**Background**

A supplier of diagnostic test kits places instruments with small hospital and clinic laboratories. Its ELISA tests need a microplate washer: a benchtop instrument that sucks the wells of a plate empty and refills them with wash liquid. Laboratory staff, not service engineers, will clean it. The maker builds instruments and has its own sheet-metal and machining shop, with three-axis mills and no grinding. Moulding is bought in.

**Goals**

- Wash all 96 wells once, with 0.3 ml each, within 60 s. Many plates are only partly filled with eight-well strips.
- Leave no more than 5 µl in a well.
- Choose between three wash liquids without touching a hose, with at least 1 litre of each.
- Let staff take off the parts that enter the wells, clean them and refit them without a new adjustment.
- Works cost up to 900 euros. Moulds are written off over five years.

**Constraints**

- 1,500 a year.
- Plates to ANSI/SLAS 1 and 4: 127.76 x 85.48 x 14.35 mm, wells at 9 mm pitch, up to 0.15 kg filled.
- Footprint up to 400 mm wide and 420 mm deep, without bottles, hoses and cord. It stands under a shelf 350 mm above the bench and is loaded there.
- Up to 8 kg with empty bottles.
- Mains 115 to 240 V, 50 W.
- With the lid open, no driven axis may move, even if the software fails. Whatever comes down on a finger or a misplaced plate may press with no more than 5 N.
- If suction fails, 200 ml of spilt liquid must stay inside, away from the mains, and dispensing must stop.
- Wetted parts stand saline, detergent, serum and dilute bleach, at 15 to 30 °C.
- Electrical safety to IEC 61010-1.

## Design

### What a minute per plate asks for

Sixty seconds for twelve columns is 5 s a column. At 20 mm/s, sinking 14 mm, rising 9 mm to fill and 5 mm to clear the plate takes 1.4 s. A 9 mm step takes about 0.2 s. Eight wells of 0.3 ml are 2.4 ml, or 0.96 s at 150 ml/min. That is 2.6 s a column and 31 s a plate, which leaves 2.4 s a column for suction.

The load cases are small: a 0.15 kg plate, a head of about 0.15 kg and a carriage of about 0.5 kg. Liquid, fingers and mains decide more than strength does.

### What moves, and how many wells at once

| Choice | Taken | Alternative | Why it loses |
|---|---|---|---|
| Wells at a time | 8 | 1 | 96 x 1.6 s of motion alone is 154 s |
| | | 96 | 192 needles to bond, and it doesn't suit part-filled plates |
| Motion along the plate | Head travels, plate lies still | Plate travels | It sweeps 128 + 99 = 227 mm, so sump and pan grow by 99 mm, and full wells are shaken |
| Lift | Head lies on the nut | Head tied to the nut | The drive's peak of 80 N could press on a finger |
| Dosing | Roller pump | Pressurised bottles | Three bottles and their caps would stand under pressure |

The still plate has a price: the lift rides on the traverse, and two tubes and the leads must follow it. They run in a rolling loop of 27 mm radius, 186 mm long between its ties.

### Traverse behind the wet bay

The carriage runs on two 8 mm ground rods behind the bay wall. The rear rod guides it through two polymer bushes. The front rod carries an acetal slider with an oblong hole, so the rods needn't be quite parallel. Between the supports 188 mm of rod is free. If one rod took the whole 7 N, it would sag 7 x 188³ / (48 x 200,000 x 201) = 0.02 mm.

A NEMA 17 stepper drives a 20-tooth GT2 pulley, 40 mm a turn, so a column is exactly 45 full steps. Its 0.3 N m gives 47 N at 6.37 mm radius at standstill; 25 N is taken as rated. Accelerating 0.7 kg at 2 m/s² takes 1.4 N, friction about as much, and the loop a few newtons.

### A lift that can only pull up

A NEMA 14 stepper turns a Tr6x2 screw. The head arm rides a size 12 ball rail and only lies on the nut. If the needles meet something, the nut runs on and the head's weight remains: arm 86 g, manifold 21 g, rail block 34 g and small parts, about 1.5 N. That weight can turn the screw with 1.5 x 2 / 2π = 0.5 N mm at most, less than the friction of nut and motor, so there is no brake.

The stroke is 25 mm. Raised, the long needles end 9.6 mm over the plate. In a well they stop 0.4 mm over its floor, so the row must be level. The manifold hangs on a dowel and an eccentric pin 53 mm apart. The pin tilts it by up to half a degree and is then locked. With two screws and two tubes off, the manifold comes away, and the setting stays on the arm.

Upward the drive is solid, up to 80 N, and the raised head ends 3.5 mm under the window's edge. A single cover switch could stick shut, and the lift could then crush a finger there. So two magnets in the cover shut two reed switches, left and right under the deck. One lies in the enable line of all three stepper drivers; the other turns on the transistor that feeds them 24 V. With the cover open, either alone leaves every stepper without current, whatever the software does. The controller reads both, and starts no wash after an opening that only one of them has shown.

### Where the liquid goes

Four valves choose between three liquids and purge air. The roller pump's head stands outside the rear panel, so its tube is changed with the case shut. A pressure sensor stops it at 0.5 bar if needles clog. If that sensor failed too, a hose could burst and spray bleach, so a relief valve opens at 1 bar and leads the liquid back to the pump's inlet. It is screwed into the front of the valve block, under a tee at the sensor. Whether the clamped joints hold 1 bar is to be tested.

Beside the plate, a trough takes the priming liquid. It runs over a weir into a sump moulded in the housing, and from there through a spout into a pull-out pan. It is 154 x 130 x 12 mm inside and holds about 230 ml just under its brim. A sensor at the pan's side stops the pump at an estimated 50 ml.

The vacuum pump draws air from the waste bottle through a hydrophobic filter. Mains inlet, supply and board stand in a steel box that no tube enters.

### Pieces and processes

Five years make 7,500 sets. That carries moulds for the shells, where sheet metal would need a separate sump and bay. The brackets inside are cut flat and bent, so they need no tools of their own.

| Pieces | Material | Process and what it asks |
|---|---|---|
| Housing, console, rear cover | ABS V0 | Moulded; draft, slides for window and open rear |
| Cover | PC | Moulded in a polished tool |
| Plate tray, drip pan | ABS | Moulded, walls about 2 mm |
| Hinge blocks | PA6-GF30 | Moulded, pin seat drilled |
| Chassis | Galvanised steel, 1.5 mm | Laser, three bends, powder coat with earth points masked |
| Bulkhead, lid, shelf, motor bracket, belt clamp | DC01, 1.5 mm | Laser, bends where needed, zinc |
| Lift frame; tube guide, splash guard | DC01, 1.9 mm; 1.5 mm | Laser, bends where needed, powder coat |
| Head arm | 304, 3 mm | Laser, one bend, pin holes reamed |
| Guide block, rod supports | 6061-T6 | Milled, anodised |
| Slider, valve block; lift fork | Acetal | Milled; laser cut |
| Manifold | PVC | Milled; galleries drilled last to clear burrs |
| Idler wheel, coupling; idler shaft | 6061-T6; 303 | Turned |
| Needles | 316 tube | Sawn, passivated, set in epoxy |
| Display gasket; main board | Foam; FR4 | Die-cut; four-layer board |

Rods, rail, screw, motors, pumps, valves, sensors, supply, bottles and fittings are bought. The shop can't grind, so everything ground comes finished.

### Assembly and service

1. Press nuts, studs and standoffs into the chassis. Fit board, supply, bulkhead and vacuum pump.
2. Build the carriage on the bench, thread it on its rods and bolt it in. Add motor and belt.
3. Add shelf, roller pump and valves, then the pressure sensor's tee. Lay hoses and leads, and shut the electrics box.
4. Fit the manifold. Slide the housing on from the front, with console, tray and cover on it.
5. Level the needles on a setting plate and lock the pin. Add rear cover, pan and bottles.

### Check against the brief

| Target | Verdict |
|---|---|
| 96 wells in 60 s | Motion and filling 31 s; suction time to be tested |
| Part-filled plates | Met, by columns of eight |
| 5 µl left | Open: 0.4 mm of liquid in a 6.4 mm flat well is 13 µl; unless tests show that suction draws it off, the needles must go lower |
| Three liquids, 1 l each | Met, 1.3 l bottles |
| Refit without adjustment | Met, by dowel and locked pin; their play is 0.02 and 0.04 mm, the needles' gap 0.4 mm |
| SLAS plates, 0.15 kg | Met, pocket 128.4 x 86.1 mm, largest plate 128.26 x 85.98 mm |
| 400 x 420 mm | Met, 351 x 370 mm from pan grip to air filter |
| Under 350 mm | Met; the cover swings up to 291 mm, hoses reach about 305 mm |
| 8 kg | Met, 6.8 kg estimated |
| 115 to 240 V, 50 W | Voltage met; 24 V x 1.8 A = 43 W plus supply losses is at the limit, to be tested; under 86 % efficiency, motor currents must come down |
| No motion with lid open | Met by two switches, one in the enable line and one for the drivers' 24 V; either is enough |
| 5 N on a finger | 1.5 N by weight; what the tubes add is to be tested |
| 200 ml spill, pump stops | Volume met with an empty pan, about 230 ml; missed with 50 ml unreported in it, 180 ml. The sensor must trip at 30 ml or the pan be deeper; sensor to be tested |
| Wetted materials, IEC 61010-1 | Valve block missed: bleach attacks acetal, so it must be PVC like the manifold; the rest to be tested |
| 1,500 a year | Processes chosen for it |
| 900 euros | Not costed; quotes and the moulds' share over 7,500 sets must be added up. Moulded shells, flat-cut sheet, a traverse without an encoder and one row of needle pairs serve it |

Two more weak spots stay open:

- The 2-litre waste bottle fills before three supply bottles are empty, so a float switch reports it. The buyer has yet to say whether that will do, or a 4-litre bottle is needed.
- The traverse has no encoder, and a stall shows only at the next homing. It needs one, or a homing check after every plate.

design.py (build123d, millimetres) builds the pieces and their assembly, and ends with product, the parts list, where each made piece names the folder of its shop programs. Its other words: bodies: what moves as one, the first standing still; joins: how the copies of a body hold; joints: a tree, each at 0 in the pose drawn; after: joints that move first; holds_by: the pair that keeps a setting, or hand, or load; stops: copies that meet at the end of a range; couples: gears, screws, belts and cables; cables: drawn only; order: each copy with the way it comes from, and how far; show: about six seconds of the product at work; carries: the load of its use; yearly: how many are made in a year; spec: the ratings, loads, sizes and flows of such a product; drives: what moves each axis; tools: tool points with their payload; unit: two parts of one bought reducer or screw; tolerances: datums, sizes and fits that matter, by piece. Part 1 of 4:

FILE: design.py
"""Eight-way microplate strip washer: the wash head travels and lifts over a plate that lies still in a tray."""

import functools
from math import acos, atan, cos, degrees, hypot, pi, radians, sin, tan

from build123d import *


LOW = (Align.CENTER, Align.CENTER, Align.MIN)
HIGH = (Align.CENTER, Align.CENTER, Align.MAX)
CUT = Mode.SUBTRACT
FAR = 400
UP, DOWN, LEFT, RIGHT, FORE, AFT = (0, 0, 1), (0, 0, -1), (-1, 0, 0), (1, 0, 0), (0, -1, 0), (0, 1, 0)
SIDES = (-1, 1)

# Sheet metal and screws
SHEET, SHEET_R = 1.52, 1.6
THICK_SHEET, THICK_R = 1.9, 2
M3_CLEAR, M4_CLEAR, M6_CLEAR, M8_CLEAR = 3.4, 4.5, 6.4, 8.2
M3_CLINCH, M4_CLINCH, PILOT_HOLE = 4.2, 5.4, 2.3
PITCHES, TAP_LEAD = {3: 0.5, 4: 0.7, 5: 0.8, 6: 1, 8: 1.25}, 2
PRESS, GLUE_GAP, LEAD_IN = 0.02, 0.1, 0.3
DOWEL_D, DOWEL_L = 2.5, 6
DOWEL_TIGHT, DOWEL_SLIP, DOWEL_FREE = DOWEL_D - PRESS, DOWEL_D + PRESS, DOWEL_D + 0.1
SQUEEZED = 0.8  # what is left of a rubber seal's thickness
FOOT_H = 8
FLOOR = FOOT_H + SHEET

# Body: widest at the rear, with drafted sides and a rolled top edge
TOP, RIM, WALL = 140, 6, 3
HALF_WIDTH, TAPER, DRAFT = 160, 4, 1.5
FRONT, SEAM, REAR = -136, 2, 199
CORNER_R, EDGE_R, REAR_PROUD = 56, 16, 1.5
INNER_R = WALL / 2  # where two walls meet in an inside corner

# Wash bay: a ledge, a leaning wall, a cove and the deck, with a sunken band down the middle
LEDGE_Y, LEDGE_Z, WALL_LEAN = -11, 124, 7
DECK, COVE_R = 45, 16
BAND_W, BAND_STEP = 193, 2
WINDOW_W, WINDOW_LOW, WINDOW_TOP, SILL_R = 174, 67, 98.5, 4
BEAD_INSET, BEAD_W, BEAD_H = 3.8, 1.8, 2
BOSSES = [(side * 118, -98) for side in SIDES]
BOSS_D, INSERT_HOLE, INSERT_L, SPACER_L = 9.5, 5, 8, 25
RIB_X, RIB_T, RIB_H = 112, 1.6, 6
SIDE_SCREW_Y, SIDE_SCREW_Z = (45, 165), 22
SUMP_Z, SUMP_FALL, SEAT_X, SEAT_END = 29.5, 1, 45, -40  # the well under the tray is a sump
DRAIN_Y, DRAIN_D, DRAIN_BORE, DRAIN_LOW = -27, 10, 7, 25  # its spout

# Drip pan: it slides in through the front skirt, under the spout and the whole tray, and a sensor at its side reports liquid in it
PAN_W, PAN_REAR, PAN_TOP, PAN_T, PAN_R = 158, -1, 23.5, 2, 4
PAN_PLAY, PAN_HEADROOM, PAN_GRIP, PAN_GUIDE = 0.7, 1.2, (60, 10, 5), (28, 18)
PAN_PIPS, PIP_D, PIP_H = [(side * 50, -120) for side in SIDES], 4, 0.6
SPILL_Y, SPILL_BODY, SPILL_SCREWS = -22, (20, 10, 9), 28

# Cover and its hinges
COVER_T, COVER_GAP, COVER_REAR, COVER_CHAMFER = 3, 0.6, -0.8, 0.8
PIVOT_Y, PIVOT_Z, SEAM_CHAMFER = -7.5, 133.5, 1.5
STOP = (SEAM - SEAM_CHAMFER * tan(radians(DRAFT)) - PIVOT_Y, TOP - SEAM_CHAMFER - PIVOT_Z)  # the open cover leans on this edge, about 10 degrees past its balance
COVER_OPEN = round(90 + degrees(acos((TOP - PIVOT_Z) / hypot(*STOP)) - atan(STOP[1] / STOP[0])), 1)
TAIL = (COVER_REAR - PIVOT_Y, TOP - COVER_T - PIVOT_Z)  # and this edge of it bears on the hinge blocks, which spares the pins
HINGE_X, HINGE_W, HINGE_EYE_R = 91.5, 9, 3.2
HINGE_FRONT, HINGE_KNEE, HINGE_LOW, HINGE_TOE = -19.5, 113, 102, 2
HINGE_SCREW_Z, HINGE_PILOT_D, HINGE_RIB_X, HINGE_RIB_END = 117.3, 2.5, 5.5, 12
LUG_T, LUG_PLAY = 2.2, 0.4
LIP_W, LIP_OUT = 60, 6  # finger lip on the cover's front edge
PIN_D, PIN_L, PIN_HOLE = 3, 16, 3.4
MAGNET, MAGNET_X, MAGNET_Z = (20, 5, 3), -88, 52.5  # inside the cover's front wall, left and right
REED, REED_X, REED_Y, REED_SCREWS, REED_POST = (23, 14, 6), -96, -119, 15, 25  # the two switches that they shut, under the deck

# Console and display
CONSOLE_W, CONSOLE_FRONT, CONSOLE_REAR, CONSOLE_RIM, CONSOLE_T = 194, 18, 202, 3, 2.5
HOOD_W, HOOD_FRONT, HOOD_REAR_Z, RIDGE_Y = 180, 26, 145.5, 92
HOOD_R, CONSOLE_R, BLEND_END = 2, CONSOLE_T / 2, 197  # the hood's edges, its inside corners, and where it gets too low for a blend at its foot
SCREEN_Y, SCREEN_Z, SCREEN_TILT, SCREEN_W, SCREEN_H = 59.5, 156.5, 13, 121, 39
GASKET_T, GASKET_W, GASKET_GAP, GLASS_T, PCB_T = 1.5, 3, 1, 7, 1.6
GASKET_HOLE = (SCREEN_W + 2, SCREEN_H + 2, 1)
DISPLAY_HOLES = [(x * 75.5, y * 22.5) for x in SIDES for y in SIDES]
CONSOLE_SCREWS = [(side * 76, y) for side in SIDES for y in (110, 162)]
HATCH_W, HATCH_Y = 170, (29, 100)

# Tray; its pocket takes a plate to ANSI/SLAS 1 (127.76 x 85.48) with wells to ANSI/SLAS 4
TRAY_W, TRAY_FRONT, TRAY_LOW, TRAY_T, TRAY_PLAY = 150, -111, 36, 2, 0.3
EAR_W, EAR_Y = 159, (-84, -48)
TRAY_R = TRAY_T / 2  # its inside corners
POCKET_L, POCKET_W, PLATE_Y, PLATE_Z = 128.4, 86.1, -51.5, 41
POCKET_LEAD, LEAD_ANGLE, OVERFLOW = 1.5, 30, (40, 3)
WELL_PITCH, WELL_ROWS, WELL_EDGE, WELL_BOTTOM = 9, 8, 14.38, 3.45
TROUGH_FLOOR, TROUGH_TOP, WEIR_Z, WEIR_T, DIVIDER_T = 42, 51, 47, 1.6, 2.2
POCKET_RIGHT = TRAY_W / 2 - TRAY_T - 0.2
POCKET_LEFT, POCKET_FRONT = POCKET_RIGHT - POCKET_L, PLATE_Y - POCKET_W / 2
TRAY_REAR, TROUGH_FRONT = PLATE_Y + POCKET_W / 2 + 0.2 + TRAY_T, POCKET_FRONT - 0.2 - TRAY_T

# Wash head
HEAD_X, HEAD_Z, HEAD_W, HEAD_H = -61, 79, 13, 16
HEAD_FRONT, HEAD_L, HEAD_R = -91, 82, 1.5
PAD_Y, PAD_H = (-56, -38), 3
GALLERY_D, FEED_D, PORT_D, PORT_L, PORT_DEPTH, PLUG_L = 4.2, 2.5, 5, 5.3, 6.6, 4
SUCK_GALLERY, FILL_GALLERY = (9, 11.5), (5.2, 4.5)  # from the left face and the underside
SUCK_PORT_Y, FILL_PORT_Y = PLATE_Y, PLATE_Y + WELL_PITCH
SUCK_D, SUCK_BORE, SUCK_OUT, SUCK_IN = 1.4, 1, 14, 9.6
FILL_D, FILL_BORE, FILL_OUT, FILL_IN = 0.9, 0.6, 10, 2.9
SUCK_HOLE, FILL_HOLE = SUCK_D + GLUE_GAP, FILL_D + GLUE_GAP  # the needles are set in epoxy, in a jig
NEEDLE_PAIR = 2.5
ROWS = [PLATE_Y + (k - (WELL_ROWS - 1) / 2) * WELL_PITCH for k in range(WELL_ROWS)]
HEAD_SCREW_Y, HEAD_SCREW_Z, HEAD_INSERT = (-79, -24), 11, (4, 5)
# The manifold hangs on a dowel at the rear and on an eccentric pin at the front, which levels the needles by up to half a degree
HEAD_PIN_Y, HEAD_PIN_DEPTH, LEVEL_PIN_Y, LEVEL_PIN_D, LEVEL_THROW = -17, 4, -70, 4, 0.5
REST_PIN_Y, REST_PIN_Z, REST_PIN_D, REST_PIN_IN, REST_PIN_HOLE = (-87, -16), 5, 2.5, 3, 3.6

# Lift: a size 12 ball rail and a Tr6x2 lead screw
LIFT, LEAD = 25, 2
RAIL_Y, RAIL_Z, RAIL_PITCH, RAIL_STACK = 33, 80, 25, 13
RAIL_L, RAIL_TOP_END = 63, 7  # the rail's lower end stands clear of the guide block
BLOCK_Z, BLOCK_W, BLOCK_L = 93.5, 27, 34.7
BLOCK_HOLES = [(y * 10, z * 7.5) for y in SIDES for z in SIDES]
BLOCK_THREAD = 3.5
ARM_T, ARM_R, ARM_NECK, ARM_Y, ARM_TOP, TAB_W = 3.04, 3.2, -6, (19, 54), 116, 26
ARM_X = HEAD_X - ARM_T
SPINDLE_X, SPINDLE_Y, SPINDLE_D, SPINDLE_TOP = -46, 41, 6, 121
NUT_TOP, NUT_L, NUT_D, NUT_FLANGE_D, NUT_FLANGE, NUT_SCREWS = ARM_TOP - ARM_T, 11.5, 10, 22, 7, 16
FORK_T, FORK_W, FORK_PIN_Y, FORK_PIN_D, FORK_PIN_L, NUT_BUFFER_L = 3, 18, 21, 4, 70, 11
DISC_D, DISC_T, DISC_SLOTS, DISC_SLOT_W, DISC_SLOT_IN = 24, 1.2, 8, 2.4, 3.5
COUPLING_D, COUPLING_BORE, COUPLING_L, COUPLING_Z, COUPLING_SCREW_Z = 12, 5.02, 15.5, 48.6, (3.2, 10.5)
FRAME_X = ARM_X - RAIL_STACK
FRAME_FOOT, FRAME_FRONT, FRAME_BACK, FRAME_RIGHT, FRAME_TOP, FRAME_BACK_Z = 6, 18, 60, -22, 114, (50.5, 100)
RAIL_W, RAIL_PIN_Z, BLOCK_PIN_Z = 12, (56, 104), 9
HOME_Z, LIFT_BUFFER_Y = 78.5, 43

# Tubes and leads of the carriage
FILL_TUBE_D, FILL_TUBE_BORE, TUBE_D, TUBE_BORE, GROMMET_HOLE = 4, 2, 5, 3, 9
GUIDE_EYE_X, GUIDE_EYE_Z, GUIDE_EYE_SPAN, GUIDE_SCREW_Y, GUIDE_THREAD = -37, (79, 92), (71, 100), (20, 36), 5.5
TUBE_EYES = [(-30, 75), (-30, 88)]
TIE_X, TIE_Z, TIE_W, TIE_ROOM, TIE_EAR = -15, 91, 2.5, (5, 6), (-5, 18)
LANE_PITCH, LOOP_Y, LOOP_TAB_END, LOOP_TIE_X = 9, 85, -62, -68.5
LANES = [LOOP_Y + k * LANE_PITCH for k in (-1, 0, 1)]  # leads, dispense tube, waste tube
SHELF_X, SHELF_FRONT, SHELF_TOP, SHELF_TIE_X, SHELF_SCREWS = (-108, -32), 67, 61, -40, [(-98, 117), (-42, 117)]
PRESSURE_X, PRESSURE_Z, PRESSURE_BODY, PRESSURE_HOLES = -70, 50, (20, 14, 13), [(side * 8, -11.5) for side in SIDES]  # the dispense line's sensor, behind the shelf

# Traverse: two ground rods and a GT2 belt
TRAVERSE, OVERRUN = (-9, 118), 0.5
ROD_D, ROD_Z, FRONT_ROD_Y, REAR_ROD_Y = 8, 32, 14, 68
ROD_Y, ROD_SEAT = (FRONT_ROD_Y, REAR_ROD_Y), ROD_D + 0.02
BUSH_D, BUSH_L, BUSH_FLANGE, BUFFER_L = 10, 10, 1, 4
BUSH_BORE = ROD_D + 0.1  # free; it closes to E10 in the H7 seat
GUIDE_L, GUIDE_FRONT, GUIDE_LOW, GUIDE_TOP = 50, 1, 40, 48
GUIDE_X = FRAME_X + GUIDE_L / 2
KEEL_Y, KEEL_LOW, VANE_T, VANE_LOW = (60, 77), 23, 2, 16.5
TONGUE_W, TONGUE_END, TONGUE_LOW, TONGUE_R = 20, 99, 31, 6
FRAME_SCREW_Y, FRAME_SCREW_Z, FRAME_THREAD, FRAME_PIN_Y, FRAME_PIN_IN = (21, 43), 44, 7, (11, 53), 3.8
SLIDER_L, SLIDER_W, SLIDER_H, SLIDER_SCREW_X, SLIDER_SCREW_Y = 16, 21.5, 15, 4.5, 5
SUPPORT_T, SUPPORT_Y, SUPPORT_TOP = 10, (2, 83), 49
SUPPORT_BOLT_Y, SUPPORT_WINDOW, GUARD_SCREW_Y = (24, 58), (41, 29, 20, 24), 6.5
SUPPORT_X = (FRAME_X + TRAVERSE[0] - OVERRUN - BUSH_FLANGE - BUFFER_L - SUPPORT_T / 2,
             FRAME_X + GUIDE_L + TRAVERSE[1] + OVERRUN + BUSH_FLANGE + BUFFER_L + SUPPORT_T / 2)
ROD_L = SUPPORT_X[1] - SUPPORT_X[0] + SUPPORT_T
GUARD_Y, GUARD_THREAD = (-5.5, 16.5), 6
BELT_Y, BELT_Z, BELT_W, BELT_T, BELT_L, BELT_PITCH, BELT_GROOVE = 89, 33, 6, 0.8, 500, 2, 1.2
PULLEY_TEETH, PULLEY_R = 20, 6.11
TONGUE_TOP = BELT_Z + PULLEY_R + BELT_T
CLAMP_SCREWS = 13.4
IDLER_X = SUPPORT_X[1]
MOTOR_X, MOTOR_Y = IDLER_X - (BELT_L - PULLEY_TEETH * BELT_PITCH) / 2, 78
BRACKET_W, BRACKET_TOP, BRACKET_END, BRACKET_SCREWS = 42, 55, 103, [(side * 13, 97) for side in SIDES]
BEARING_D, BEARING_W, IDLER_SHOULDER, IDLER_THREAD, IDLER_HOLE = 9, 4, 2, 6, 7.2
X_HOME = FRAME_X + TRAVERSE[0] + 1.5
SENSOR_HOLES, SENSOR_BASE, SENSOR_H = 19, 2.5, 12
MOTOR_THREADS = {31: 4.5, 26: 4}  # depth of the M3 holes in a NEMA 17 and a NEMA 14 face

# Rear compartment: valves and pumps on the left, the electrics in a closed steel box on the right
PANEL_W, PANEL_H, PANEL_CREST = 326, 100, (8, 155)
PANEL_SCREWS = [(side * 158, z) for side in SIDES for z in (24, 90)]
PANEL_WINDOW, VENT_PITCH, VENT_X, VENT_Z = (-70, 56, 162, 86), 8, 138, 116
FEET = [(side * x, y) for side in SIDES for x, y in ((132, -72), (140, 184))]
FLOOR_DRAINS, FLOOR_DRAIN_D = [(-68, 172), (-14, 178), (-2, 146), (-2, 86), (-120, 186), (-52, 41), (48, 41)], 10
BULKHEAD_X, BULKHEAD_Y, LID_Z = (8.5, 154.5), 106.5, 128
BULKHEAD_TOP, BOX_VENTS = LID_Z - SHEET_R, (152, 106)
BULKHEAD_SCREWS, LID_SCREWS, LID_LIP = [(x, 97) for x in (30, 135)], [(x, 119.5) for x in (30, 135)], (11, 7)
WIRE_WAYS, WIRE_HOLE = {"carriage": (122, 104), "valves": (152, 79), "motors": (122, 54)}, 13
SPILL_WAY, LEFT_LANE = (112, 70), -104.5  # the spill lead's grommet in the front wall; the line of the leads between traverse motor and rod support
DISPLAY_SOCKET, SOCKET_CUT = (152, 108), (14, 7)
PUMP_X, PUMP_Z, PUMP_SCREWS, PUMP_PORTS = -14, 46, 53, 18
VALVE_X, VALVE_Y, VALVE_PITCH, VALVE_SCREWS, VALVE_PORTS = -68, 138, 17, 21, 6
VALVE_BLOCK, VALVE_BORE, VALVE_THREAD = (82, 28, 26), 2, 7
INLET_DEPTH = 12.2
TEE_OUT, TEE_HALF = 6, 3.5  # a tee in the pressure sensor's inlet stands right over the relief valve in the valve block's front
RELIEF_X, RELIEF_OUT = PRESSURE_X - PRESSURE_BODY[0] / 2 - TEE_OUT, VALVE_Y - (VALVE_BLOCK[1] + PRESSURE_BODY[2]) / 2 - BULKHEAD_Y - SHEET
VALVES = [VALVE_X + (k - 1.5) * VALVE_PITCH for k in range(4)]
VALVE_BLOCK_SCREWS = [(side * 37, 8) for side in SIDES]
PORT_Z = 21  # 3 mm of acetal stay between the inlets and the drill points of the valve screws
VACUUM_X, VACUUM_Y, VACUUM_MOUNT_H, VACUUM_PORT_Z = -135, 140, 10, 72
VACUUM_MOUNTS = [(x * 19, y * 30) for x in SIDES for y in SIDES]
FITTINGS = [*[(x, PORT_Z) for x in VALVES], (-93, 86)]
PUMP_FITTINGS, PUMP_HOSE_TOPS = [(-75, 80), (-57, 80)], (118, 110)  # outlet, inlet; a loop of hose leads from each to the pump
COUPLERS = [(VACUUM_X - 9, VACUUM_PORT_Z), (-110, VACUUM_PORT_Z)]  # suction, exhaust
JACK = (-110, 90)
SUPPLY_X, SUPPLY_Y, SUPPLY_SCREWS, SUPPLY_THREAD, SUPPLY_LIFT = 65.5, 151, 55, 5, 5
INLET_X, INLET_Z, INLET_CUT, INLET_SCREWS = 136, 50, (28, 48), 58  # IEC 60320 C14
EARTH_STUDS = [(146, 99), (128, 99)]  # high on the rear panel: one for the cord's earth alone, one for the power supply's
LUG_SHEET, WASHER_T, M4_NUT_H = 0.8, 0.5, 3.2
CLIPS, ROOF_CLIPS, BAY_CLIPS = [(x, 100) for x in (-85, -35)], [(-30, y) for y in (108, 134)], [(LEFT_LANE, -40), (SPILL_WAY[0], 8)]
BOARD_X, BOARD_Z, BOARD_W, BOARD_H, BOARD_R, STANDOFF_L = 68, 85, 104, 78, 2, 8
BOARD_HOLES = [(x * 47.5, y * 34.5) for x in SIDES for y in SIDES]
JST = {  # pitch, the pins' distance from the header's middle, its length beyond the end pins, depth and height, and its height with the plug in it
    "XH": (2.5, 0.525, 4.9, 5.75, 7, 10), "PH": (2, 0.55, 3.9, 4.5, 6, 8), "VH": (3.96, 0.55, 3.9, 8.5, 9.4, 16.5),
}
POWER_PIN_HOLE = 1.7
SOCKETS = {  # series, ways, place on the board and turn; sockets that take the same plug have the same pin-out
    "power": ("VH", 2, 36, -33.5, 0),
    "vacuum": ("XH", 2, -46, -23.75, 90),
    "valve 4": ("XH", 2, -46, -4.75, 90), "valve 3": ("XH", 2, -46, 4.75, 90), "valve 2": ("XH", 2, -46, 14.25, 90), "valve 1": ("XH", 2, -46, 23.75, 90),
    "traverse home": ("XH", 3, -34, -33.5, 0), "lift home": ("XH", 3, -34, 33.5, 180), "spindle": ("XH", 3, -21, 33.5, 180),
    "spill": ("XH", 3, 1, -33.5, 0), "pressure": ("XH", 3, -26, -11, 0),
    "traverse motor": ("XH", 4, -12, -33.5, 0), "pump motor": ("XH", 4, 14, -33.5, 0), "lift motor": ("XH", 4, 14, 33.5, 180),
    "float": ("PH", 2, -46, -14.25, 90), "cover": ("PH", 3, 20, -9, 0), "second cover": ("PH", 3, 36, -9, 0), "display": ("PH", 4, 33, 33.5, 180),
}
HEADERS = {  # the piece and its rating in amperes, by series and ways
    ("XH", 2): ("Two-way connector", 3), ("XH", 3): ("Three-way connector", 3), ("XH", 4): ("Four-way connector", 3), ("VH", 2): ("Latched connector", 10),
    ("PH", 2): ("Small two-way connector", 2), ("PH", 3): ("Small three-way connector", 2), ("PH", 4): ("Small four-way connector", 2),
}

# Bottles: catalogue laboratory ware with necks to DIN 168, GL 63 and GL 70
BOTTLE = (118, 82, 152)
BOTTLE_X, BOTTLE_Y, BOTTLE_PITCH = 42, 272, 120
BOTTLE_T, NECK_D, NECK_BORE, NECK_TOP = 1.6, 63, 54, 174
NECK_PITCH, NECK_THREAD = 5, 10
CAP_D, CAP_H, CAP_T, CAP_RIBS = 72, 16, 2, 24
CAP_SECOND, CAP_VENT, VENT_D = (16, -3), (-10, 12), 1.5
WASTE_X, WASTE_Y, WASTE_D, WASTE_SHOULDER, WASTE_T = 288, 257, 123, 186, 3
WASTE_NECK_D, WASTE_NECK_TOP, WASTE_SEAL = 70, 236, 1.5
WASTE_CAP_LOW, WASTE_CAP_TOP, WASTE_CAP_T, WASTE_CAP_D, WASTE_SKIRT_D, WASTE_CROWN_D = 207, 260, 2.5, 86, 81, 68
WASTE_PORTS, FLOAT_AT = [(2, -1), (-4, 14)], (13, 13)
SEAL_D, SEAL_BORE = WASTE_NECK_D + 4, WASTE_CROWN_D - 5  # wider than the cap's bore: it sits in a groove
RING_FREE, DROP_L = 2.5, 50
RING_T, SEAL_GAP = RING_FREE * SQUEEZED, WASTE_SEAL * SQUEEZED


def slope(angle):
    return tan(radians(angle))


def on(point, way=UP, across=None):
    """A place whose z axis points that way."""
    return Plane(origin=point, x_dir=across, z_dir=way).location


def slab(x, y, z, mode=Mode.ADD):
    """A box between two values on each axis."""
    add(Solid.make_box(x[1] - x[0], y[1] - y[0], z[1] - z[0], Plane((x[0], y[0], z[0]))), mode=mode)


def rod(point, way, d, length, mode=Mode.ADD):
    add(Solid.make_cylinder(d / 2, length, Plane(origin=point, z_dir=way)), mode=mode)


def bore(points, way, d, depth):
    for point in points:
        rod(point, way, d, depth, CUT)


def tapped(points, way, d, length):
    """Blind threads, with room for the tap's lead under them."""
    bore(points, way, d, length)
    bore(points, way, d - PITCHES[d], length + TAP_LEAD * PITCHES[d])


def lead_in(points, way, d):
    for point in points:
        add(Solid.make_cone(d / 2 + LEAD_IN, d / 2 - 0.1, LEAD_IN + 0.1, Plane(origin=point, z_dir=way)), mode=CUT)


def turned(profile, mode=Mode.ADD):
    """Revolves a profile of (radius, height) about z."""
    with BuildSketch(Plane.XZ) as half:
        Polygon(*profile, align=None)
    revolve(half.sketch, Axis.Z, mode=mode)


def hexagon(plane, flats, height, mode=Mode.ADD):
    with BuildSketch(plane) as section:
        RegularPolygon(flats / 2, 6, major_radius=False)
    extrude(section.sketch, height, mode=mode)


def flange(start, out, up, width, leg, t=SHEET, r=SHEET_R, angle=90):
    """A bend and its leg. start: the middle of the sheet's edge, on the face that becomes the outside."""
    plane = Plane(origin=start, x_dir=out, z_dir=Vector(out).cross(Vector(up)))
    arc = lambda radius, turn: Vector(radius * sin(radians(turn)), r + t - radius * cos(radians(turn)))
    run = Vector(cos(radians(angle)), sin(radians(angle))) * leg
    with BuildSketch(plane) as section:
        with BuildLine():
            for radius in (r, r + t):
                ThreePointArc(arc(radius, 0), arc(radius, angle / 2), arc(radius, angle))
            Line(arc(r, 0), arc(r + t, 0))
            Polyline(arc(r, angle), arc(r, angle) + run, arc(r + t, angle) + run, arc(r + t, angle))
        make_face()
    extrude(section.sketch, width / 2, both=True)


# ---------------------------------------------------------------- Skin


def plan(inset, rear=REAR + 40, plane=Plane.XY):
    """The body's outline at the bench, set in by inset."""
    half = HALF_WIDTH - inset / cos(radians(TAPER))
    corners = ((-1, FRONT + inset), (1, FRONT + inset), (1, rear), (-1, rear))
    with BuildSketch(plane) as outline:
        Polygon(*[(side * (half + y * slope(TAPER)), y) for side, y in corners], align=None)
        fillet(outline.vertices().group_by(Axis.Y)[0], CORNER_R - inset)
    return outline.sketch


@functools.cache
def skin(inset=0):
    """The body that housing and cover are cut from; it runs on past the rear."""
    with BuildPart() as body:
        extrude(plan(inset), TOP - inset, taper=DRAFT)
        fillet(body.edges().group_by(Axis.Z)[-1].sort_by(Axis.Y)[:-1], EDGE_R - inset)
    return body.part


def wall_y(z, depth=0):
    """Where the bay wall's band lies at height z, or a plane that deep under it."""
    return LEDGE_Y + depth / cos(radians(WALL_LEAN)) - (LEDGE_Z - z) * slope(WALL_LEAN)


def bay(depth, step=0):
    """The bay seen from the side, taken depth into the material; step lifts wall and deck out of the band."""
    deck, ledge = DECK - depth + step, LEDGE_Z - depth
    seam = lambda z: SEAM + depth - (TOP - z) * slope(DRAFT)
    brow = [(seam(TOP + 10), TOP + 10)] if depth else [(seam(TOP - SEAM_CHAMFER), TOP - SEAM_CHAMFER), (SEAM + SEAM_CHAMFER + 10, TOP + 10)]
    with BuildSketch(Plane.YZ) as side:
        Polygon((-FAR, deck), (wall_y(deck, depth - step), deck), (wall_y(ledge, depth - step), ledge), (seam(ledge), ledge),
                *brow, (-FAR, TOP + 10), align=None)
        fillet(side.vertices().filter_by(lambda v: v.X > -FAR).sort_by(Axis.Y)[0], COVE_R + depth - step)
        nose, heel = side.vertices().filter_by(lambda v: abs(v.Y - ledge) < 0.01).sort_by(Axis.X)
        fillet(nose, INNER_R + 0.5 if depth else INNER_R)
        fillet(side.vertices().sort_by_distance(heel)[0], INNER_R + depth)
    return side.sketch


def tray_plan(grow, rear, front=TRAY_FRONT):
    """The tray's outline at the deck, with its two finger bays."""
    with BuildSketch(Plane.XY.offset(DECK)) as outline:
        with Locations((0, (front - grow + rear) / 2)):
            RectangleRounded(TRAY_W + 2 * grow, rear - front + grow, 3 + grow)
        with Locations((0, sum(EAR_Y) / 2)):
            RectangleRounded(EAR_W + 2 * grow, EAR_Y[1] - EAR_Y[0] + 2 * grow, 3 + grow)
    return outline.sketch


def sump_side(depth, *rear):
    """The sump seen from the side, taken depth into the material: its floor falls toward the bay wall, which closes it."""
    low = SUMP_Z - depth
    with BuildSketch(Plane.YZ) as side:
        Polygon((-FAR, low + (FAR + wall_y(low, depth)) * slope(SUMP_FALL)), (wall_y(low, depth), low), *rear, (-FAR, TOP), align=None)
    return side.sketch


def side_places():
    """The four side screws: on the skin, z pointing out of it."""
    places = []
    for side in SIDES:
        out = Vector(side * cos(radians(TAPER)), -sin(radians(TAPER)), 0)
        for y in SIDE_SCREW_Y:
            point = Vector(side * (HALF_WIDTH + y * slope(TAPER)), y, SIDE_SCREW_Z) - out * SIDE_SCREW_Z * slope(DRAFT)
            places.append(on(point, out + Vector(0, 0, slope(DRAFT))))
    return places


HINGE_SEAT_Y = wall_y(LEDGE_Z - WALL, WALL)


def well_plan():
    """The outside of the tray's well, level with the window's sill."""
    grow = TRAY_PLAY + WALL + (WINDOW_LOW - DECK) * slope(1)
    with BuildSketch(Plane.XY.offset(WINDOW_LOW)) as outline:
        add(Pos(0, 0, -DECK) * tray_plan(grow, 20))
        fillet(outline.vertices().filter_by(lambda v: abs(abs(v.X) - TRAY_W / 2 - grow) < 0.01 and TRAY_FRONT + 10 < v.Y < 0), INNER_R + 0.5)
    return outline.sketch


@functools.cache
def housing_room():
    """All that lies inside the housing's wall; its rounded edges are the wall's inside corners."""
    with BuildPart() as basin:  # deck, bay wall, ledge and well from behind
        extrude(bay(WALL), BAND_W / 2 + WALL, both=True)
        extrude(well_plan(), DRAIN_LOW - WINDOW_LOW, taper=1)
        fillet(basin.edges(Select.NEW).filter_by(lambda e: e.center().Z < WINDOW_LOW - 0.1), INNER_R)
        extrude(sump_side(WALL, (wall_y(WINDOW_TOP, WALL), WINDOW_TOP), (FAR, WINDOW_TOP), (FAR, TOP)), FAR, both=True, mode=Mode.INTERSECT)
        fillet(basin.faces().sort_by(Axis.Z)[0].edges(), INNER_R + WALL)
        with Locations((0, DRAIN_Y, DRAIN_LOW)):
            Cone(DRAIN_D / 2 - 0.2, DRAIN_D / 2, SUMP_Z - DRAIN_LOW, align=LOW)
        extrude(bay(WALL, BAND_STEP), FAR, both=True)
    with BuildPart() as room:
        add(skin(WALL))
        add(basin.part, mode=CUT)
        fillet(room.edges(Select.NEW).filter_by(lambda e: e.length > 2 * BAND_STEP), INNER_R)
        for x in (side * HINGE_X for side in SIDES):  # room for the hinge screws' heads, between their ribs
            slab((x - HINGE_RIB_X, x + HINGE_RIB_X), (HINGE_SEAT_Y, HINGE_SEAT_Y + WALL), (HINGE_SCREW_Z, LEDGE_Z - WALL))
    return room.part


def hinge_backing():
    """Behind each hinge, a square seat for its screw between two ribs that tie wall, ledge and top together."""
    low, ledge, top, seam = HINGE_LOW - 2, LEDGE_Z - WALL / 2, TOP - WALL + 0.5, SEAM + WALL - 0.8
    with BuildPart() as backing:
        with BuildSketch(Plane.XY.offset(top)):
            with Locations([(side * HINGE_X, 0) for side in SIDES]), GridLocations(2 * HINGE_RIB_X, 0, 2, 1):
                Rectangle(RIB_T + 0.2, 4 * HINGE_RIB_END)
        extrude(amount=low - top, taper=0.6)
        with BuildSketch(Plane.YZ):
            Polygon((wall_y(low, WALL / 2), low), (HINGE_RIB_END, ledge - 4), (HINGE_RIB_END + 0.5, top), (seam, top), (seam, ledge),
                    (wall_y(ledge, WALL / 2), ledge), align=None)
        extrude(amount=FAR, both=True, mode=Mode.INTERSECT)
        for x in (side * HINGE_X for side in SIDES):
            slab((x - HINGE_RIB_X, x + HINGE_RIB_X), (HINGE_SEAT_Y - 1.5, HINGE_SEAT_Y), (HINGE_SCREW_Z - 3.5, ledge))
    return backing.part


def pan_notch():
    """The drip pan's way through the front skirt."""
    with BuildPart() as notch:
        with BuildSketch(Plane.XZ.offset(-FRONT - 2 * WALL)) as opening:
            top = PAN_TOP + PAN_HEADROOM
            Trapezoid(PAN_W + 2 * (PAN_PLAY + top * slope(3)), top, 90 - 3, align=LOW[1:])
            fillet(opening.vertices().group_by(Axis.Y)[-1], 1.5)
        extrude(amount=FAR)
    return notch.part


@functools.cache
def housing_moulding():
    """The housing as it leaves the mould."""
    with BuildPart() as sump:  # the bay wall dams it up to the tray's underside, and two ribs carry the tray
        extrude(tray_plan(TRAY_PLAY, 20), DRAIN_LOW - DECK, taper=1)
        extrude(sump_side(0, (wall_y(TRAY_LOW), TRAY_LOW), (FAR, TRAY_LOW), (FAR, TOP)), FAR, both=True, mode=Mode.INTERSECT)
        fillet(sump.faces().sort_by(Axis.Z)[0].edges(), INNER_R)
        with BuildSketch(Plane.XY.offset(TRAY_LOW)):
            with Locations([(side * SEAT_X, SEAT_END) for side in SIDES]):
                Rectangle(RIB_T, SEAT_END - TRAY_FRONT + WALL, align=(Align.CENTER, Align.MAX))
        extrude(amount=SUMP_Z - TRAY_LOW, taper=-1, mode=CUT)
        with Locations((0, DRAIN_Y, DRAIN_LOW)):
            Cone(DRAIN_BORE / 2 - 0.25, DRAIN_BORE / 2, SUMP_Z - DRAIN_LOW + 1, align=LOW)
    with BuildPart() as bead:  # leads spills to the sump and locates the cover
        level = Plane.XY.offset(DECK + BAND_STEP + BEAD_H)
        inset = BEAD_INSET + level.origin.Z * slope(DRAFT)
        extrude(plan(inset, 0, level), -BEAD_H - BAND_STEP - 1, taper=-3)
        extrude(plan(inset + BEAD_W, 10, level), -BEAD_H - BAND_STEP - 1, taper=3, mode=CUT)
        slab((-FAR, FAR), (wall_y(DECK) - 6, FAR), (0, TOP), CUT)
    with BuildPart() as housing:
        add(skin())
        extrude(bay(0, BAND_STEP), FAR, both=True, mode=CUT)
        extrude(bay(0), BAND_W / 2, both=True, mode=CUT)
        add(bead.part)
        add(housing_room(), mode=CUT)
        slab((-FAR, FAR), (REAR, FAR), (-1, TOP + 1), CUT)
        slab((-FAR, FAR), (-FAR, FAR), (-1, RIM), CUT)
        add(sump.part, mode=CUT)
        extrude(tray_plan(TRAY_PLAY, 20), WINDOW_LOW - DECK + 1, taper=-1, mode=CUT)
        with BuildSketch(Plane.XZ.offset(5)):
            with Locations((0, (WINDOW_LOW + WINDOW_TOP) / 2)):
                RectangleRounded(WINDOW_W, WINDOW_TOP - WINDOW_LOW, 2)
        extrude(amount=25, mode=CUT)
        fillet(housing.edges().filter_by(Axis.Y).filter_by_position(Axis.Z, WINDOW_LOW - 1, WINDOW_LOW + 1).filter_by_position(Axis.X, -EAR_W / 2, EAR_W / 2), SILL_R)
        add(pan_notch(), mode=CUT)
        with BuildSketch(Plane.XY.offset(SUMP_Z + 1)):  # two ribs under the sump guide the drip pan
            with Locations((0, sum(EAR_Y) / 2)), GridLocations(PAN_W + 2 * PAN_PLAY + RIB_T, 0, 2, 1):
                Rectangle(RIB_T + 0.2, PAN_GUIDE[0])
        extrude(amount=PAN_GUIDE[1] - SUMP_Z - 1, taper=1)
        with BuildSketch(Plane.XY.offset(TOP)):  # hatch under the display
            with Locations((0, sum(HATCH_Y) / 2)):
                RectangleRounded(HATCH_W, HATCH_Y[1] - HATCH_Y[0], 5)
        extrude(amount=-WALL - 1, mode=CUT)
        bore([(x, y, TOP) for x, y in CONSOLE_SCREWS], DOWN, M3_CLEAR, WALL + 1)
        add(hinge_backing())
        bore([(side * HINGE_X, 0, HINGE_SCREW_Z) for side in SIDES], FORE, M3_CLEAR, 20)
        with BuildSketch(Plane.XY.offset(TOP - WALL - RIB_H)):  # ribs under the top
            with Locations([(side * RIB_X, REAR / 2) for side in SIDES]):
                Rectangle(RIB_T - 0.2, REAR - 24)
        extrude(amount=RIB_H + 1, taper=-1)
        height = DECK + BAND_STEP - WALL - FLOOR - SPACER_L
        with Locations([(x, y, FLOOR + SPACER_L) for x, y in BOSSES]):  # bosses under the deck
            Cone(BOSS_D / 2, BOSS_D / 2 + 0.2, height + 1, align=LOW)
            Cylinder(INSERT_HOLE / 2, INSERT_L + 1, align=LOW, mode=CUT)
            Cone(INSERT_HOLE / 2 - 0.1, INSERT_HOLE / 2 - 0.3, height, align=LOW, mode=CUT)
    return housing.part


def make_housing():
    with BuildPart() as housing:
        add(housing_moulding())
        with Locations(side_places()):
            Cylinder(M4_CLEAR / 2, 3 * WALL, mode=CUT)
    return housing.part


def cover_side():
    """What the cover keeps of the skin, seen from the side; its rear edge swings clear of the ledge."""
    deck, ledge, depth = DECK + BAND_STEP, LEDGE_Z + COVER_GAP, -BAND_STEP - COVER_GAP
    with BuildSketch(Plane.YZ) as side:
        Polygon((-FAR, deck), (wall_y(deck, depth), deck), (wall_y(ledge, depth), ledge), (PIVOT_Y, ledge + 0.3),
                (COVER_REAR - 0.5, PIVOT_Z - 5), (COVER_REAR, TOP - COVER_T), (COVER_REAR, TOP - COVER_CHAMFER),
                (COVER_REAR - COVER_CHAMFER - 1, TOP + 1), (-FAR, TOP + 1), align=None)
        fillet(side.vertices().filter_by(lambda v: v.X > -FAR).sort_by(Axis.Y)[0], COVE_R - BAND_STEP)
    return side.sketch


LUG_X = [HINGE_X - HINGE_W / 2 - LUG_PLAY - LUG_T * (0.5 + 2 * k) for k in range(2)]


def pin_slot(x, way):
    """A slot from the hinge pin's axis, which opens that way."""
    with BuildPart() as slot:
        with BuildSketch(Plane(origin=(x, PIVOT_Y, PIVOT_Z), x_dir=way, z_dir=RIGHT)):
            Circle(PIN_HOLE / 2)
            Polygon((0, -PIN_HOLE / 2), (8, -PIN_HOLE / 2 - 0.15), (8, PIN_HOLE / 2 + 0.15), (0, PIN_HOLE / 2), align=None)
        extrude(amount=0.75 * LUG_T, both=True)
    return slot.part


def make_cover():
    with BuildPart() as cover:
        add(skin())
        with BuildSketch(Plane.XY.offset(DECK + BAND_STEP)):
            with Locations((0, FRONT + DECK * slope(DRAFT) - LIP_OUT)):
                RectangleRounded(LIP_W, 3 * LIP_OUT, LIP_OUT, align=(Align.CENTER, Align.MIN))
        extrude(amount=COVER_T, taper=10)
        add(skin(COVER_T), mode=CUT)
        extrude(cover_side(), FAR, both=True, mode=Mode.INTERSECT)
        low, high = PIVOT_Z - 4, TOP - 1
        for x in (side * x for side in SIDES for x in LUG_X):  # each hinge has a pair of cheeks
            with BuildSketch(Plane.XY.offset(high)):
                with Locations((x, PIVOT_Y - 3)):
                    Rectangle(LUG_T, 24)
            cheek = extrude(amount=low - high - 1, taper=0.6, mode=Mode.PRIVATE)
            with BuildSketch(Plane.YZ.offset(x)) as shape:
                Polygon((PIVOT_Y - 13, high), (PIVOT_Y - 3, low), (PIVOT_Y + 4, low), (PIVOT_Y + 5, high), align=None)
                fillet(shape.vertices().group_by(Axis.Y)[0], 3.5)
            add(extrude(amount=LUG_T, both=True, mode=Mode.PRIVATE) & cheek)
        for side in SIDES:  # one cheek is slotted rearward, the other downward: together they close round the pin
            for x, way in zip(LUG_X, (AFT, DOWN)):
                add(pin_slot(side * x, way), mode=CUT)
    return cover.part


def hinge_side():
    """The hinge block seen along its pin, which is the origin. Its back leans to meet the open cover's rear edge."""
    at = lambda y, z: (y - PIVOT_Y, z - PIVOT_Z)
    eye = lambda turn: (HINGE_EYE_R * sin(radians(turn)), HINGE_EYE_R * cos(radians(turn)))
    back, brow = COVER_OPEN + degrees(atan(TAIL[0] / TAIL[1]) - acos(HINGE_EYE_R / hypot(*TAIL))), -50
    heel = (eye(back)[0] + (LEDGE_Z - PIVOT_Z - eye(back)[1]) * slope(back - 90), LEDGE_Z - PIVOT_Z)
    shoulder = (HINGE_FRONT - PIVOT_Y, eye(brow)[1] - (eye(brow)[0] - HINGE_FRONT + PIVOT_Y) * slope(-brow))
    with BuildSketch() as side:
        with BuildLine():
            ThreePointArc(eye(brow), eye(0), eye(back))
            Polyline(eye(back), heel, at(LEDGE_Y, LEDGE_Z), at(wall_y(HINGE_LOW), HINGE_LOW), at(wall_y(HINGE_LOW) - HINGE_TOE, HINGE_LOW),
                     at(HINGE_FRONT, HINGE_KNEE), shoulder, eye(brow))
        make_face()
        fillet(side.vertices().sort_by_distance((*at(LEDGE_Y, LEDGE_Z), 0))[0], 1.3)
        fillet(side.vertices().group_by(Axis.X)[0], 2)
    return side.sketch


HINGE_PILOT = (HINGE_FRONT - PIVOT_Y, HINGE_SCREW_Z - PIVOT_Z, 0)


def hinge_moulding():
    with BuildPart() as block:
        for side in SIDES:
            extrude(hinge_side(), HINGE_W / 2, dir=(0, 0, side), taper=0.6)
        for side in SIDES:  # cored from both sides
            with BuildSketch(Plane.XY.offset(side * HINGE_W / 2)):
                with Locations((-5.8, -7.4)):
                    SlotCenterToCenter(7, 3.4, rotation=48)
            extrude(amount=-side * 3, mode=CUT)
            lead_in([(0, 0, side * HINGE_W / 2)], (0, 0, -side), PIN_D)
        Cylinder(PIN_D / 2 - 0.2, HINGE_W, mode=CUT)
        rod(HINGE_PILOT, RIGHT, HINGE_PILOT_D, -HINGE_PILOT[0], CUT)
    return block.part


def make_hinge_block():
    with BuildPart() as block:
        add(hinge_moulding())
        Cylinder(PIN_D / 2, HINGE_W, mode=CUT)
    return block.part


SCREEN = Plane(origin=(0, SCREEN_Y, SCREEN_Z), x_dir=RIGHT, z_dir=(0, -sin(radians(SCREEN_TILT)), cos(radians(SCREEN_TILT))))
DISPLAY_SEAT = CONSOLE_T + GASKET_GAP + GLASS_T


def screen_z(y):
    return SCREEN_Z + (y - SCREEN_Y) * slope(SCREEN_TILT)


def roof_z(y):
    return screen_z(RIDGE_Y) + (HOOD_REAR_Z - screen_z(RIDGE_Y)) * (y - RIDGE_Y) / (CONSOLE_REAR - RIDGE_Y)


@functools.cache
def hood(inset):
    """The console's raised roof: the display's slope, a ridge, and a long fall to the rear."""
    drop = inset / cos(radians(SCREEN_TILT))
    with BuildPart() as roof:
        with BuildSketch(Plane.XY.offset(TOP)):
            with Locations((0, (HOOD_FRONT + CONSOLE_REAR) / 2)):
                Rectangle(HOOD_W - 2 * inset, CONSOLE_REAR - HOOD_FRONT - 2 * inset)
        extrude(amount=30, taper=3)
        with BuildSketch(Plane.YZ) as side:
            Polygon((HOOD_FRONT - 1, TOP), (CONSOLE_REAR, TOP), (CONSOLE_REAR, HOOD_REAR_Z - drop), (RIDGE_Y, screen_z(RIDGE_Y) - drop),
                    (HOOD_FRONT - 1, screen_z(HOOD_FRONT - 1) - drop), align=None)
            fillet(side.vertices().sort_by(Axis.Y)[-1], 20 - inset)
        extrude(amount=FAR, both=True, mode=Mode.INTERSECT)
        fillet(roof.edges().filter_by(lambda e: e.center().Z > TOP + 1 and (abs(e.center().X) > 80 or not 40 < e.center().Y < 180)), CONSOLE_R if inset else HOOD_R)
    return roof.part


DISPLAY_PILOTS = [SCREEN.from_local_coords((x, y, -DISPLAY_SEAT)) for x, y in DISPLAY_HOLES]
PILOT_L = DISPLAY_SEAT - 2


@functools.cache
def console_moulding():
    with BuildPart() as posts:  # upright, so that they draw; their ends lie in the display's plane
        for pilot in DISPLAY_PILOTS:
            with BuildSketch(Plane.XY.offset(pilot.Z - 1)):
                with Locations((pilot.X, pilot.Y - 0.8)):
                    SlotCenterToCenter(1.6, 5.6, rotation=90)
            extrude(amount=DISPLAY_SEAT + 2, taper=-1)
        split(bisect_by=SCREEN.offset(-DISPLAY_SEAT), keep=Keep.TOP)
        split(bisect_by=SCREEN.offset(-1), keep=Keep.BOTTOM)
    with BuildPart() as console:
        with BuildSketch(Plane.XY.offset(TOP)) as rim:
            with Locations((0, (CONSOLE_FRONT + CONSOLE_REAR) / 2)):
                Rectangle(CONSOLE_W, CONSOLE_REAR - CONSOLE_FRONT + 0.4)
            fillet(rim.vertices().group_by(Axis.Y)[0], 6)
        extrude(amount=CONSOLE_RIM, taper=3)
        fillet(console.edges().group_by(Axis.Z)[-1].sort_by(Axis.Y)[:-1], 1.5)
        add(hood(0))
        tail = split(bisect_by=Plane.XZ.offset(-BLEND_END), keep=Keep.BOTTOM, mode=Mode.PRIVATE)
        split(bisect_by=Plane.XZ.offset(-BLEND_END), keep=Keep.TOP)
        foot = console.edges().filter_by_position(Axis.Z, TOP + CONSOLE_RIM - 0.01, TOP + CONSOLE_RIM + 0.01)
        fillet(foot.filter_by_position(Axis.X, -HOOD_W / 2, HOOD_W / 2).filter_by_position(Axis.Y, HOOD_FRONT, BLEND_END - 1), CONSOLE_R)
        add(tail)
        add(hood(CONSOLE_T), mode=CUT)
        with BuildSketch(SCREEN.offset(-CONSOLE_T - 0.5)):
            RectangleRounded(SCREEN_W - 0.6, SCREEN_H - 0.6, 1)
        extrude(amount=CONSOLE_T + 1, taper=-25, mode=CUT)
        for x, y in CONSOLE_SCREWS:  # bosses
            height = roof_z(y) - TOP
            with Locations((x, y, TOP)):
                Cone(3, 3.2, height - 1.3, align=LOW)
                Cone(PILOT_HOLE / 2 + 0.03, PILOT_HOLE / 2 - 0.15, height - 2.2, align=LOW, mode=CUT)
        add(posts.part)
    return console.part


def make_console():
    with BuildPart() as console:
        add(console_moulding())
        bore(DISPLAY_PILOTS, SCREEN.z_dir, PILOT_HOLE, PILOT_L)
    return console.part


def rear_outline(inset, y):
    """The body's section at the rear."""
    half = lambda z: HALF_WIDTH + REAR * slope(TAPER) - z * slope(DRAFT) - inset
    with BuildSketch(Plane.XZ.offset(-y)) as outline:
        Polygon((-half(RIM), RIM), (half(RIM), RIM), (half(TOP), TOP - inset), (-half(TOP), TOP - inset), align=None)
        fillet(outline.vertices().group_by(Axis.Y)[-1], EDGE_R - inset)
    return outline.sketch


def make_rear_cover():
    # Its rim stands proud of the housing, but for the console's width. Windows for pump, fittings and mains inlet, vents and a locating lip
    with BuildPart() as cover:
        extrude(rear_outline(-REAR_PROUD, REAR), -WALL, taper=2)
        fillet(cover.edges().group_by(Axis.Y)[-1], 1)
        slab((-CONSOLE_W / 2 - 0.3, CONSOLE_W / 2 + 0.3), (REAR, FAR), (TOP, FAR), CUT)
        lip = extrude(rear_outline(WALL + 0.4, REAR), 5, taper=5, mode=Mode.PRIVATE)
        lip -= extrude(rear_outline(WALL + 2.2, REAR), 6, taper=-1, mode=Mode.PRIVATE)
        add(lip - Box(2 * FAR, 2 * FAR, 2 * (RIM + 6), mode=Mode.PRIVATE))
        with BuildSketch(Plane.XZ.offset(-REAR)):
            with Locations(PANEL_WINDOW[:2]):
                RectangleRounded(*PANEL_WINDOW[2:], 3)
            with Locations((INLET_X, INLET_Z)):
                RectangleRounded(34, 70, 3)
            for x, count in ((PANEL_WINDOW[0], 18), (VENT_X, 4)):
                with Locations((x, VENT_Z)), GridLocations(VENT_PITCH, 0, count, 1):
                    SlotOverall(20, 3, rotation=90)
            with Locations(PANEL_SCREWS):
                Circle(M3_CLEAR / 2 + 0.3)
        extrude(amount=-WALL, mode=CUT)
    return cover.part


def trough_plan():
    """The priming trough's outside, left of the plate; it takes in the left finger bay."""
    with BuildSketch(Plane.XY.offset(DECK)) as outline:
        add(Pos(0, 0, -DECK) * tray_plan(0, TRAY_REAR))
        with Locations((POCKET_LEFT, TROUGH_FRONT)):
            Rectangle(FAR, FAR, align=(Align.MAX, Align.MIN), mode=Mode.INTERSECT)
    return outline.sketch


def trough_room(inset, right, z):
    """The room inside the trough, or under it, at height z."""
    with BuildSketch(Plane.XY.offset(z)) as outline:
        with Locations((right, TROUGH_FRONT + inset)):
            RectangleRounded(right + TRAY_W / 2 - inset, TRAY_REAR - TROUGH_FRONT - 2 * inset, TRAY_R + 0.5, align=(Align.MAX, Align.MIN))
    return outline.sketch

def trough_overflow():
    """The trough's wall is a weir along the left finger bay, which is open below: what runs over falls straight into the sump."""
    left = TRAY_T - EAR_W / 2
    with BuildPart() as overflow:
        for right, low in ((TRAY_T - TRAY_W / 2 - WEIR_T, TRAY_LOW), (2 * TRAY_T - TRAY_W / 2, WEIR_Z)):
            with BuildSketch(Plane.XY.offset(TROUGH_TOP)):
                with Locations((left, sum(EAR_Y) / 2)):
                    RectangleRounded(right - left, EAR_Y[1] - EAR_Y[0] - 2 * TRAY_T, 1, align=(Align.MIN, Align.CENTER))
            extrude(amount=low - TROUGH_TOP, taper=1)
    return overflow.part


def pocket_section(plane, low, high, low_top=DECK):
    """The pocket across two of its walls: drafted where they locate the plate, and flared above to lead it in."""
    floor = TRAY_LOW + TRAY_T

    def wall(edge, way, top):
        knee = top - POCKET_LEAD / slope(LEAD_ANGLE)
        return [(edge + way * (z - PLATE_Z) * slope(1), z) for z in (floor, knee)] + [(edge + way * POCKET_LEAD, z) for z in (top, TOP)]
    with BuildSketch(plane) as section:
        Polygon(*wall(high, 1, DECK), *wall(low, -1, low_top)[::-1], align=None)
    return section.sketch


def tray_coring():
    """The front rim and the trough are hollow from below."""
    with BuildPart() as coring:
        with BuildSketch(Plane.XY.offset(TRAY_LOW)):
            with Locations((0, (TRAY_FRONT + POCKET_FRONT) / 2 - 0.2)):
                RectangleRounded(TRAY_W - 2 * TRAY_T - 0.2, POCKET_FRONT - TRAY_FRONT - 2 * TRAY_T - 0.8, 1.5)
        extrude(amount=DECK - TRAY_T - TRAY_LOW, taper=1)
        extrude(trough_room(TRAY_T + 0.1, POCKET_LEFT - TRAY_T, TRAY_LOW), TROUGH_FLOOR - TRAY_T - TRAY_LOW, taper=1)
        fillet([edge for roof in coring.faces().sort_by(Axis.Z)[-2:] for edge in roof.edges()], TRAY_R)
    return coring.part


def make_tray():
    """The long needles reach the trough's floor and empty it; filled to its weir, it soaks the short ones too.
    The pump's whole 150 ml/min stand 1.3 mm over the weir, which lies 4 mm under the rim."""
    floor, middle = TRAY_LOW + TRAY_T, POCKET_RIGHT - POCKET_L / 2
    with BuildPart() as pocket:
        extrude(pocket_section(Plane.XZ, POCKET_LEFT, POCKET_RIGHT, TROUGH_TOP), FAR, both=True)
        extrude(pocket_section(Plane.YZ, POCKET_FRONT, POCKET_FRONT + POCKET_W), FAR, both=True, mode=Mode.INTERSECT)
        with BuildSketch(Plane.XY.offset(DECK)):  # finger bay
            with Locations((EAR_W / 2 - TRAY_T, sum(EAR_Y) / 2)):
                RectangleRounded(12, EAR_Y[1] - EAR_Y[0] - 2 * TRAY_T, TRAY_R + 0.5, align=(Align.MAX, Align.CENTER))
        extrude(amount=floor - DECK, taper=1)
        fillet(pocket.faces().sort_by(Axis.Z)[0].edges(), TRAY_R)
    with BuildPart() as trough:
        extrude(trough_room(TRAY_T, POCKET_LEFT - DIVIDER_T, TROUGH_TOP), TROUGH_FLOOR - TROUGH_TOP, taper=1)
        fillet(trough.faces().sort_by(Axis.Z)[0].edges(), TRAY_R)
    with BuildPart() as tray:
        extrude(tray_plan(0, TRAY_REAR), TRAY_LOW - DECK, taper=1)
        extrude(trough_plan(), TROUGH_TOP - DECK, taper=1)
        fillet(tray.edges().filter_by(Axis.X).sort_by_distance((POCKET_LEFT - 10, TROUGH_FRONT, DECK))[0], TRAY_R)
        add(trough.part, mode=CUT)
        add(trough_overflow(), mode=CUT)
        add(pocket.part, mode=CUT)
        add(tray_coring(), mode=CUT)
        with BuildSketch(Plane.XY.offset(PLATE_Z)):  # ribs that the plate's flange stands on
            with Locations((middle, PLATE_Y)), GridLocations(POCKET_L - 24, POCKET_W - 4, 2, 2):
                Rectangle(1.3, 6)
        extrude(amount=floor - PLATE_Z - 0.5, taper=-1)
        with BuildSketch(Plane.XY.offset(floor)):  # what runs over drains into the sump
            with Locations((middle, POCKET_FRONT + TRAY_R + OVERFLOW[1] / 2 + 0.3)), GridLocations(OVERFLOW[0] + 10, 0, 2, 1):
                SlotOverall(*OVERFLOW)
        extrude(amount=-TRAY_T, mode=CUT)
    return tray.part


# ---------------------------------------------------------------- Wash head


def head_y(y):
    return y - HEAD_FRONT


HEAD_PIN = (0, head_y(HEAD_PIN_Y), HEAD_SCREW_Z)


def level_slot():
    with BuildSketch(Plane.YZ) as slot:
        with Locations((head_y(LEVEL_PIN_Y), HEAD_SCREW_Z)):
            SlotCenterToCenter(4 * LEVEL_THROW, DOWEL_D + 2 * PRESS)
    return slot.sketch


def head_side():
    with BuildSketch(Plane.YZ) as side:
        RectangleRounded(HEAD_L, HEAD_H, HEAD_R, align=(Align.MIN, Align.MIN))
    return side.sketch


def make_manifold():
    """Origin: the lower front edge of the face that lies on the arm."""
    with BuildPart() as manifold:
        extrude(head_side(), HEAD_W)
        with BuildSketch():  # the ports' pad, with a ramp at each end
            with Locations((HEAD_W, head_y(sum(PAD_Y) / 2))):
                Trapezoid(PAD_Y[1] - PAD_Y[0] + 2 * PAD_H, PAD_H, 45, rotation=-90, align=LOW[1:])
        extrude(amount=HEAD_H)
        for x, z in (SUCK_GALLERY, FILL_GALLERY):
            rod((x, 0, z), AFT, GALLERY_D, HEAD_L, CUT)
            rod((x, 0, z), AFT, PORT_D, PORT_L, CUT)
            rod((x, HEAD_L, z), FORE, PORT_D, PORT_L, CUT)
        face = HEAD_W + PAD_H
        ports = [(face, head_y(SUCK_PORT_Y), SUCK_GALLERY[1]), (face, head_y(FILL_PORT_Y), FILL_GALLERY[1])]
        bore(ports, LEFT, PORT_D, PORT_L)
        bore(ports, LEFT, GALLERY_D, PORT_DEPTH)
        bore(ports[1:], LEFT, FEED_D, face - FILL_GALLERY[0])
        for x, d, depth in ((SUCK_GALLERY[0], SUCK_HOLE, SUCK_GALLERY[1]), (SUCK_GALLERY[0] - NEEDLE_PAIR, FILL_HOLE, FILL_GALLERY[1])):
            seats = [(x, head_y(y), 0) for y in ROWS]
            bore(seats, UP, d, depth)
            lead_in(seats, UP, d)
        bore([(0, head_y(y), HEAD_SCREW_Z) for y in HEAD_SCREW_Y], RIGHT, *HEAD_INSERT)
        bore([HEAD_PIN], RIGHT, DOWEL_SLIP, HEAD_PIN_DEPTH)
        lead_in([HEAD_PIN], RIGHT, DOWEL_SLIP)
        extrude(level_slot(), HEAD_PIN_DEPTH, mode=CUT)
        pins = [(HEAD_W, head_y(y), REST_PIN_Z) for y in REST_PIN_Y]
        bore(pins, LEFT, REST_PIN_D + GLUE_GAP, REST_PIN_HOLE)
        lead_in(pins, LEFT, REST_PIN_D + GLUE_GAP)
    return manifold.part


def needle(d, inside, length):
    with BuildPart() as tube:
        Cylinder(d / 2, length, align=LOW)
        Cylinder(inside / 2, length, align=LOW, mode=CUT)
    return tube.part


def make_aspirate_needle():
    return needle(SUCK_D, SUCK_BORE, SUCK_OUT + SUCK_IN)


def make_dispense_needle():
    return needle(FILL_D, FILL_BORE, FILL_OUT + FILL_IN)


PLUG_SLOT, PLUG_CHAMFER = (1.2, 1.5), 0.5


def make_gallery_plug():
    with BuildPart() as plug:
        Cylinder(PORT_D / 2, PLUG_L, align=HIGH)
        chamfer(plug.edges().filter_by(GeomType.CIRCLE), PLUG_CHAMFER)
        Box(PORT_D + 1, *PLUG_SLOT, align=HIGH, mode=CUT)
    return plug.part


BLOCK_PINS = [(RAIL_Y - (BLOCK_W + DOWEL_D) / 2, BLOCK_Z + side * BLOCK_PIN_Z) for side in SIDES]  # the rail block's datum side lies against them
HEAD_LINE = HEAD_Z + HEAD_SCREW_Z


def make_head_arm():
    # A blade that carries the manifold, a tab that lies on the lift nut, and a rear edge that shades the home sensor
    shoulder = ARM_TOP - ARM_T - ARM_R
    with BuildPart() as arm:
        with BuildSketch(Plane.YZ.offset(ARM_X)) as blade:
            Polygon((HEAD_FRONT + 1, HEAD_Z), (ARM_Y[1], HEAD_Z), (ARM_Y[1], shoulder), (ARM_Y[0], shoulder), (ARM_NECK, HEAD_Z + HEAD_H),
                    (HEAD_FRONT + 1, HEAD_Z + HEAD_H), align=None)
            fillet(blade.vertices().sort_by_distance((ARM_NECK, HEAD_Z + HEAD_H, 0))[0], 12)
            fillet(blade.vertices().group_by(Axis.X)[0], 2)
            for d, places in ((M3_CLEAR, [(HEAD_SCREW_Y[1], HEAD_LINE), *[(RAIL_Y + y, BLOCK_Z + z) for y, z in BLOCK_HOLES]]),
                              (DOWEL_TIGHT, [(HEAD_PIN_Y, HEAD_LINE), *BLOCK_PINS]), (LEVEL_PIN_D + PRESS, [(LEVEL_PIN_Y, HEAD_LINE)])):
                with Locations(places):
                    Circle(d / 2, mode=CUT)
            with Locations((HEAD_SCREW_Y[0], HEAD_LINE)):
                SlotCenterToCenter(2 * LEVEL_THROW, M3_CLEAR, rotation=90, mode=CUT)
        extrude(amount=ARM_T)
        tip = SPINDLE_X + 8
        flange((ARM_X, SPINDLE_Y, shoulder), UP, RIGHT, TAB_W, tip - HEAD_X - ARM_R, ARM_T, ARM_R)
        with BuildSketch(Plane.XY.offset(ARM_TOP)):
            with Locations((SPINDLE_X, SPINDLE_Y)):
                SlotCenterPoint((8, 0), (0, 0), SPINDLE_D + 1.4)
        extrude(amount=-ARM_T, mode=CUT)
    return arm.part


# ---------------------------------------------------------------- Lift and traverse

RAIL_SCREW_Z = [RAIL_Z + k * RAIL_PITCH for k in (-1, 0, 1)]
DISC_Z = COUPLING_Z + COUPLING_L - DISC_T / 2
LIFT_SENSORS = [on((ARM_X + ARM_T / 2, FRAME_BACK, HOME_Z), FORE, RIGHT), on((SPINDLE_X, FRAME_BACK, DISC_Z), FORE, DOWN)]
X_SENSOR = on((X_HOME, REAR_ROD_Y, FLOOR), UP, FORE)


def sensor_screws(place, height=0):
    return [place * Pos(side * SENSOR_HOLES / 2, 0, height) for side in SIDES]


RAIL_PINS = [(RAIL_Y - (RAIL_W + DOWEL_D) / 2, z) for z in RAIL_PIN_Z]  # the rail's datum side lies against them
LOOP_TAB_TOP, LOOP_TAB_W = FRAME_TOP + THICK_SHEET, 4 * LANE_PITCH


def tie_slots(plane, centre, ties, across=90):
    """Slots for cable ties that stand side by side, in a sheet under that plane."""
    with BuildSketch(plane) as slots:
        with Locations(Pos(*centre) * Rot(0, 0, across)), GridLocations(LANE_PITCH, 0, ties + 1, 1):
            Rectangle(LANE_PITCH - TIE_ROOM[1], TIE_W + 1)
    extrude(slots.sketch, -THICK_SHEET, mode=CUT)
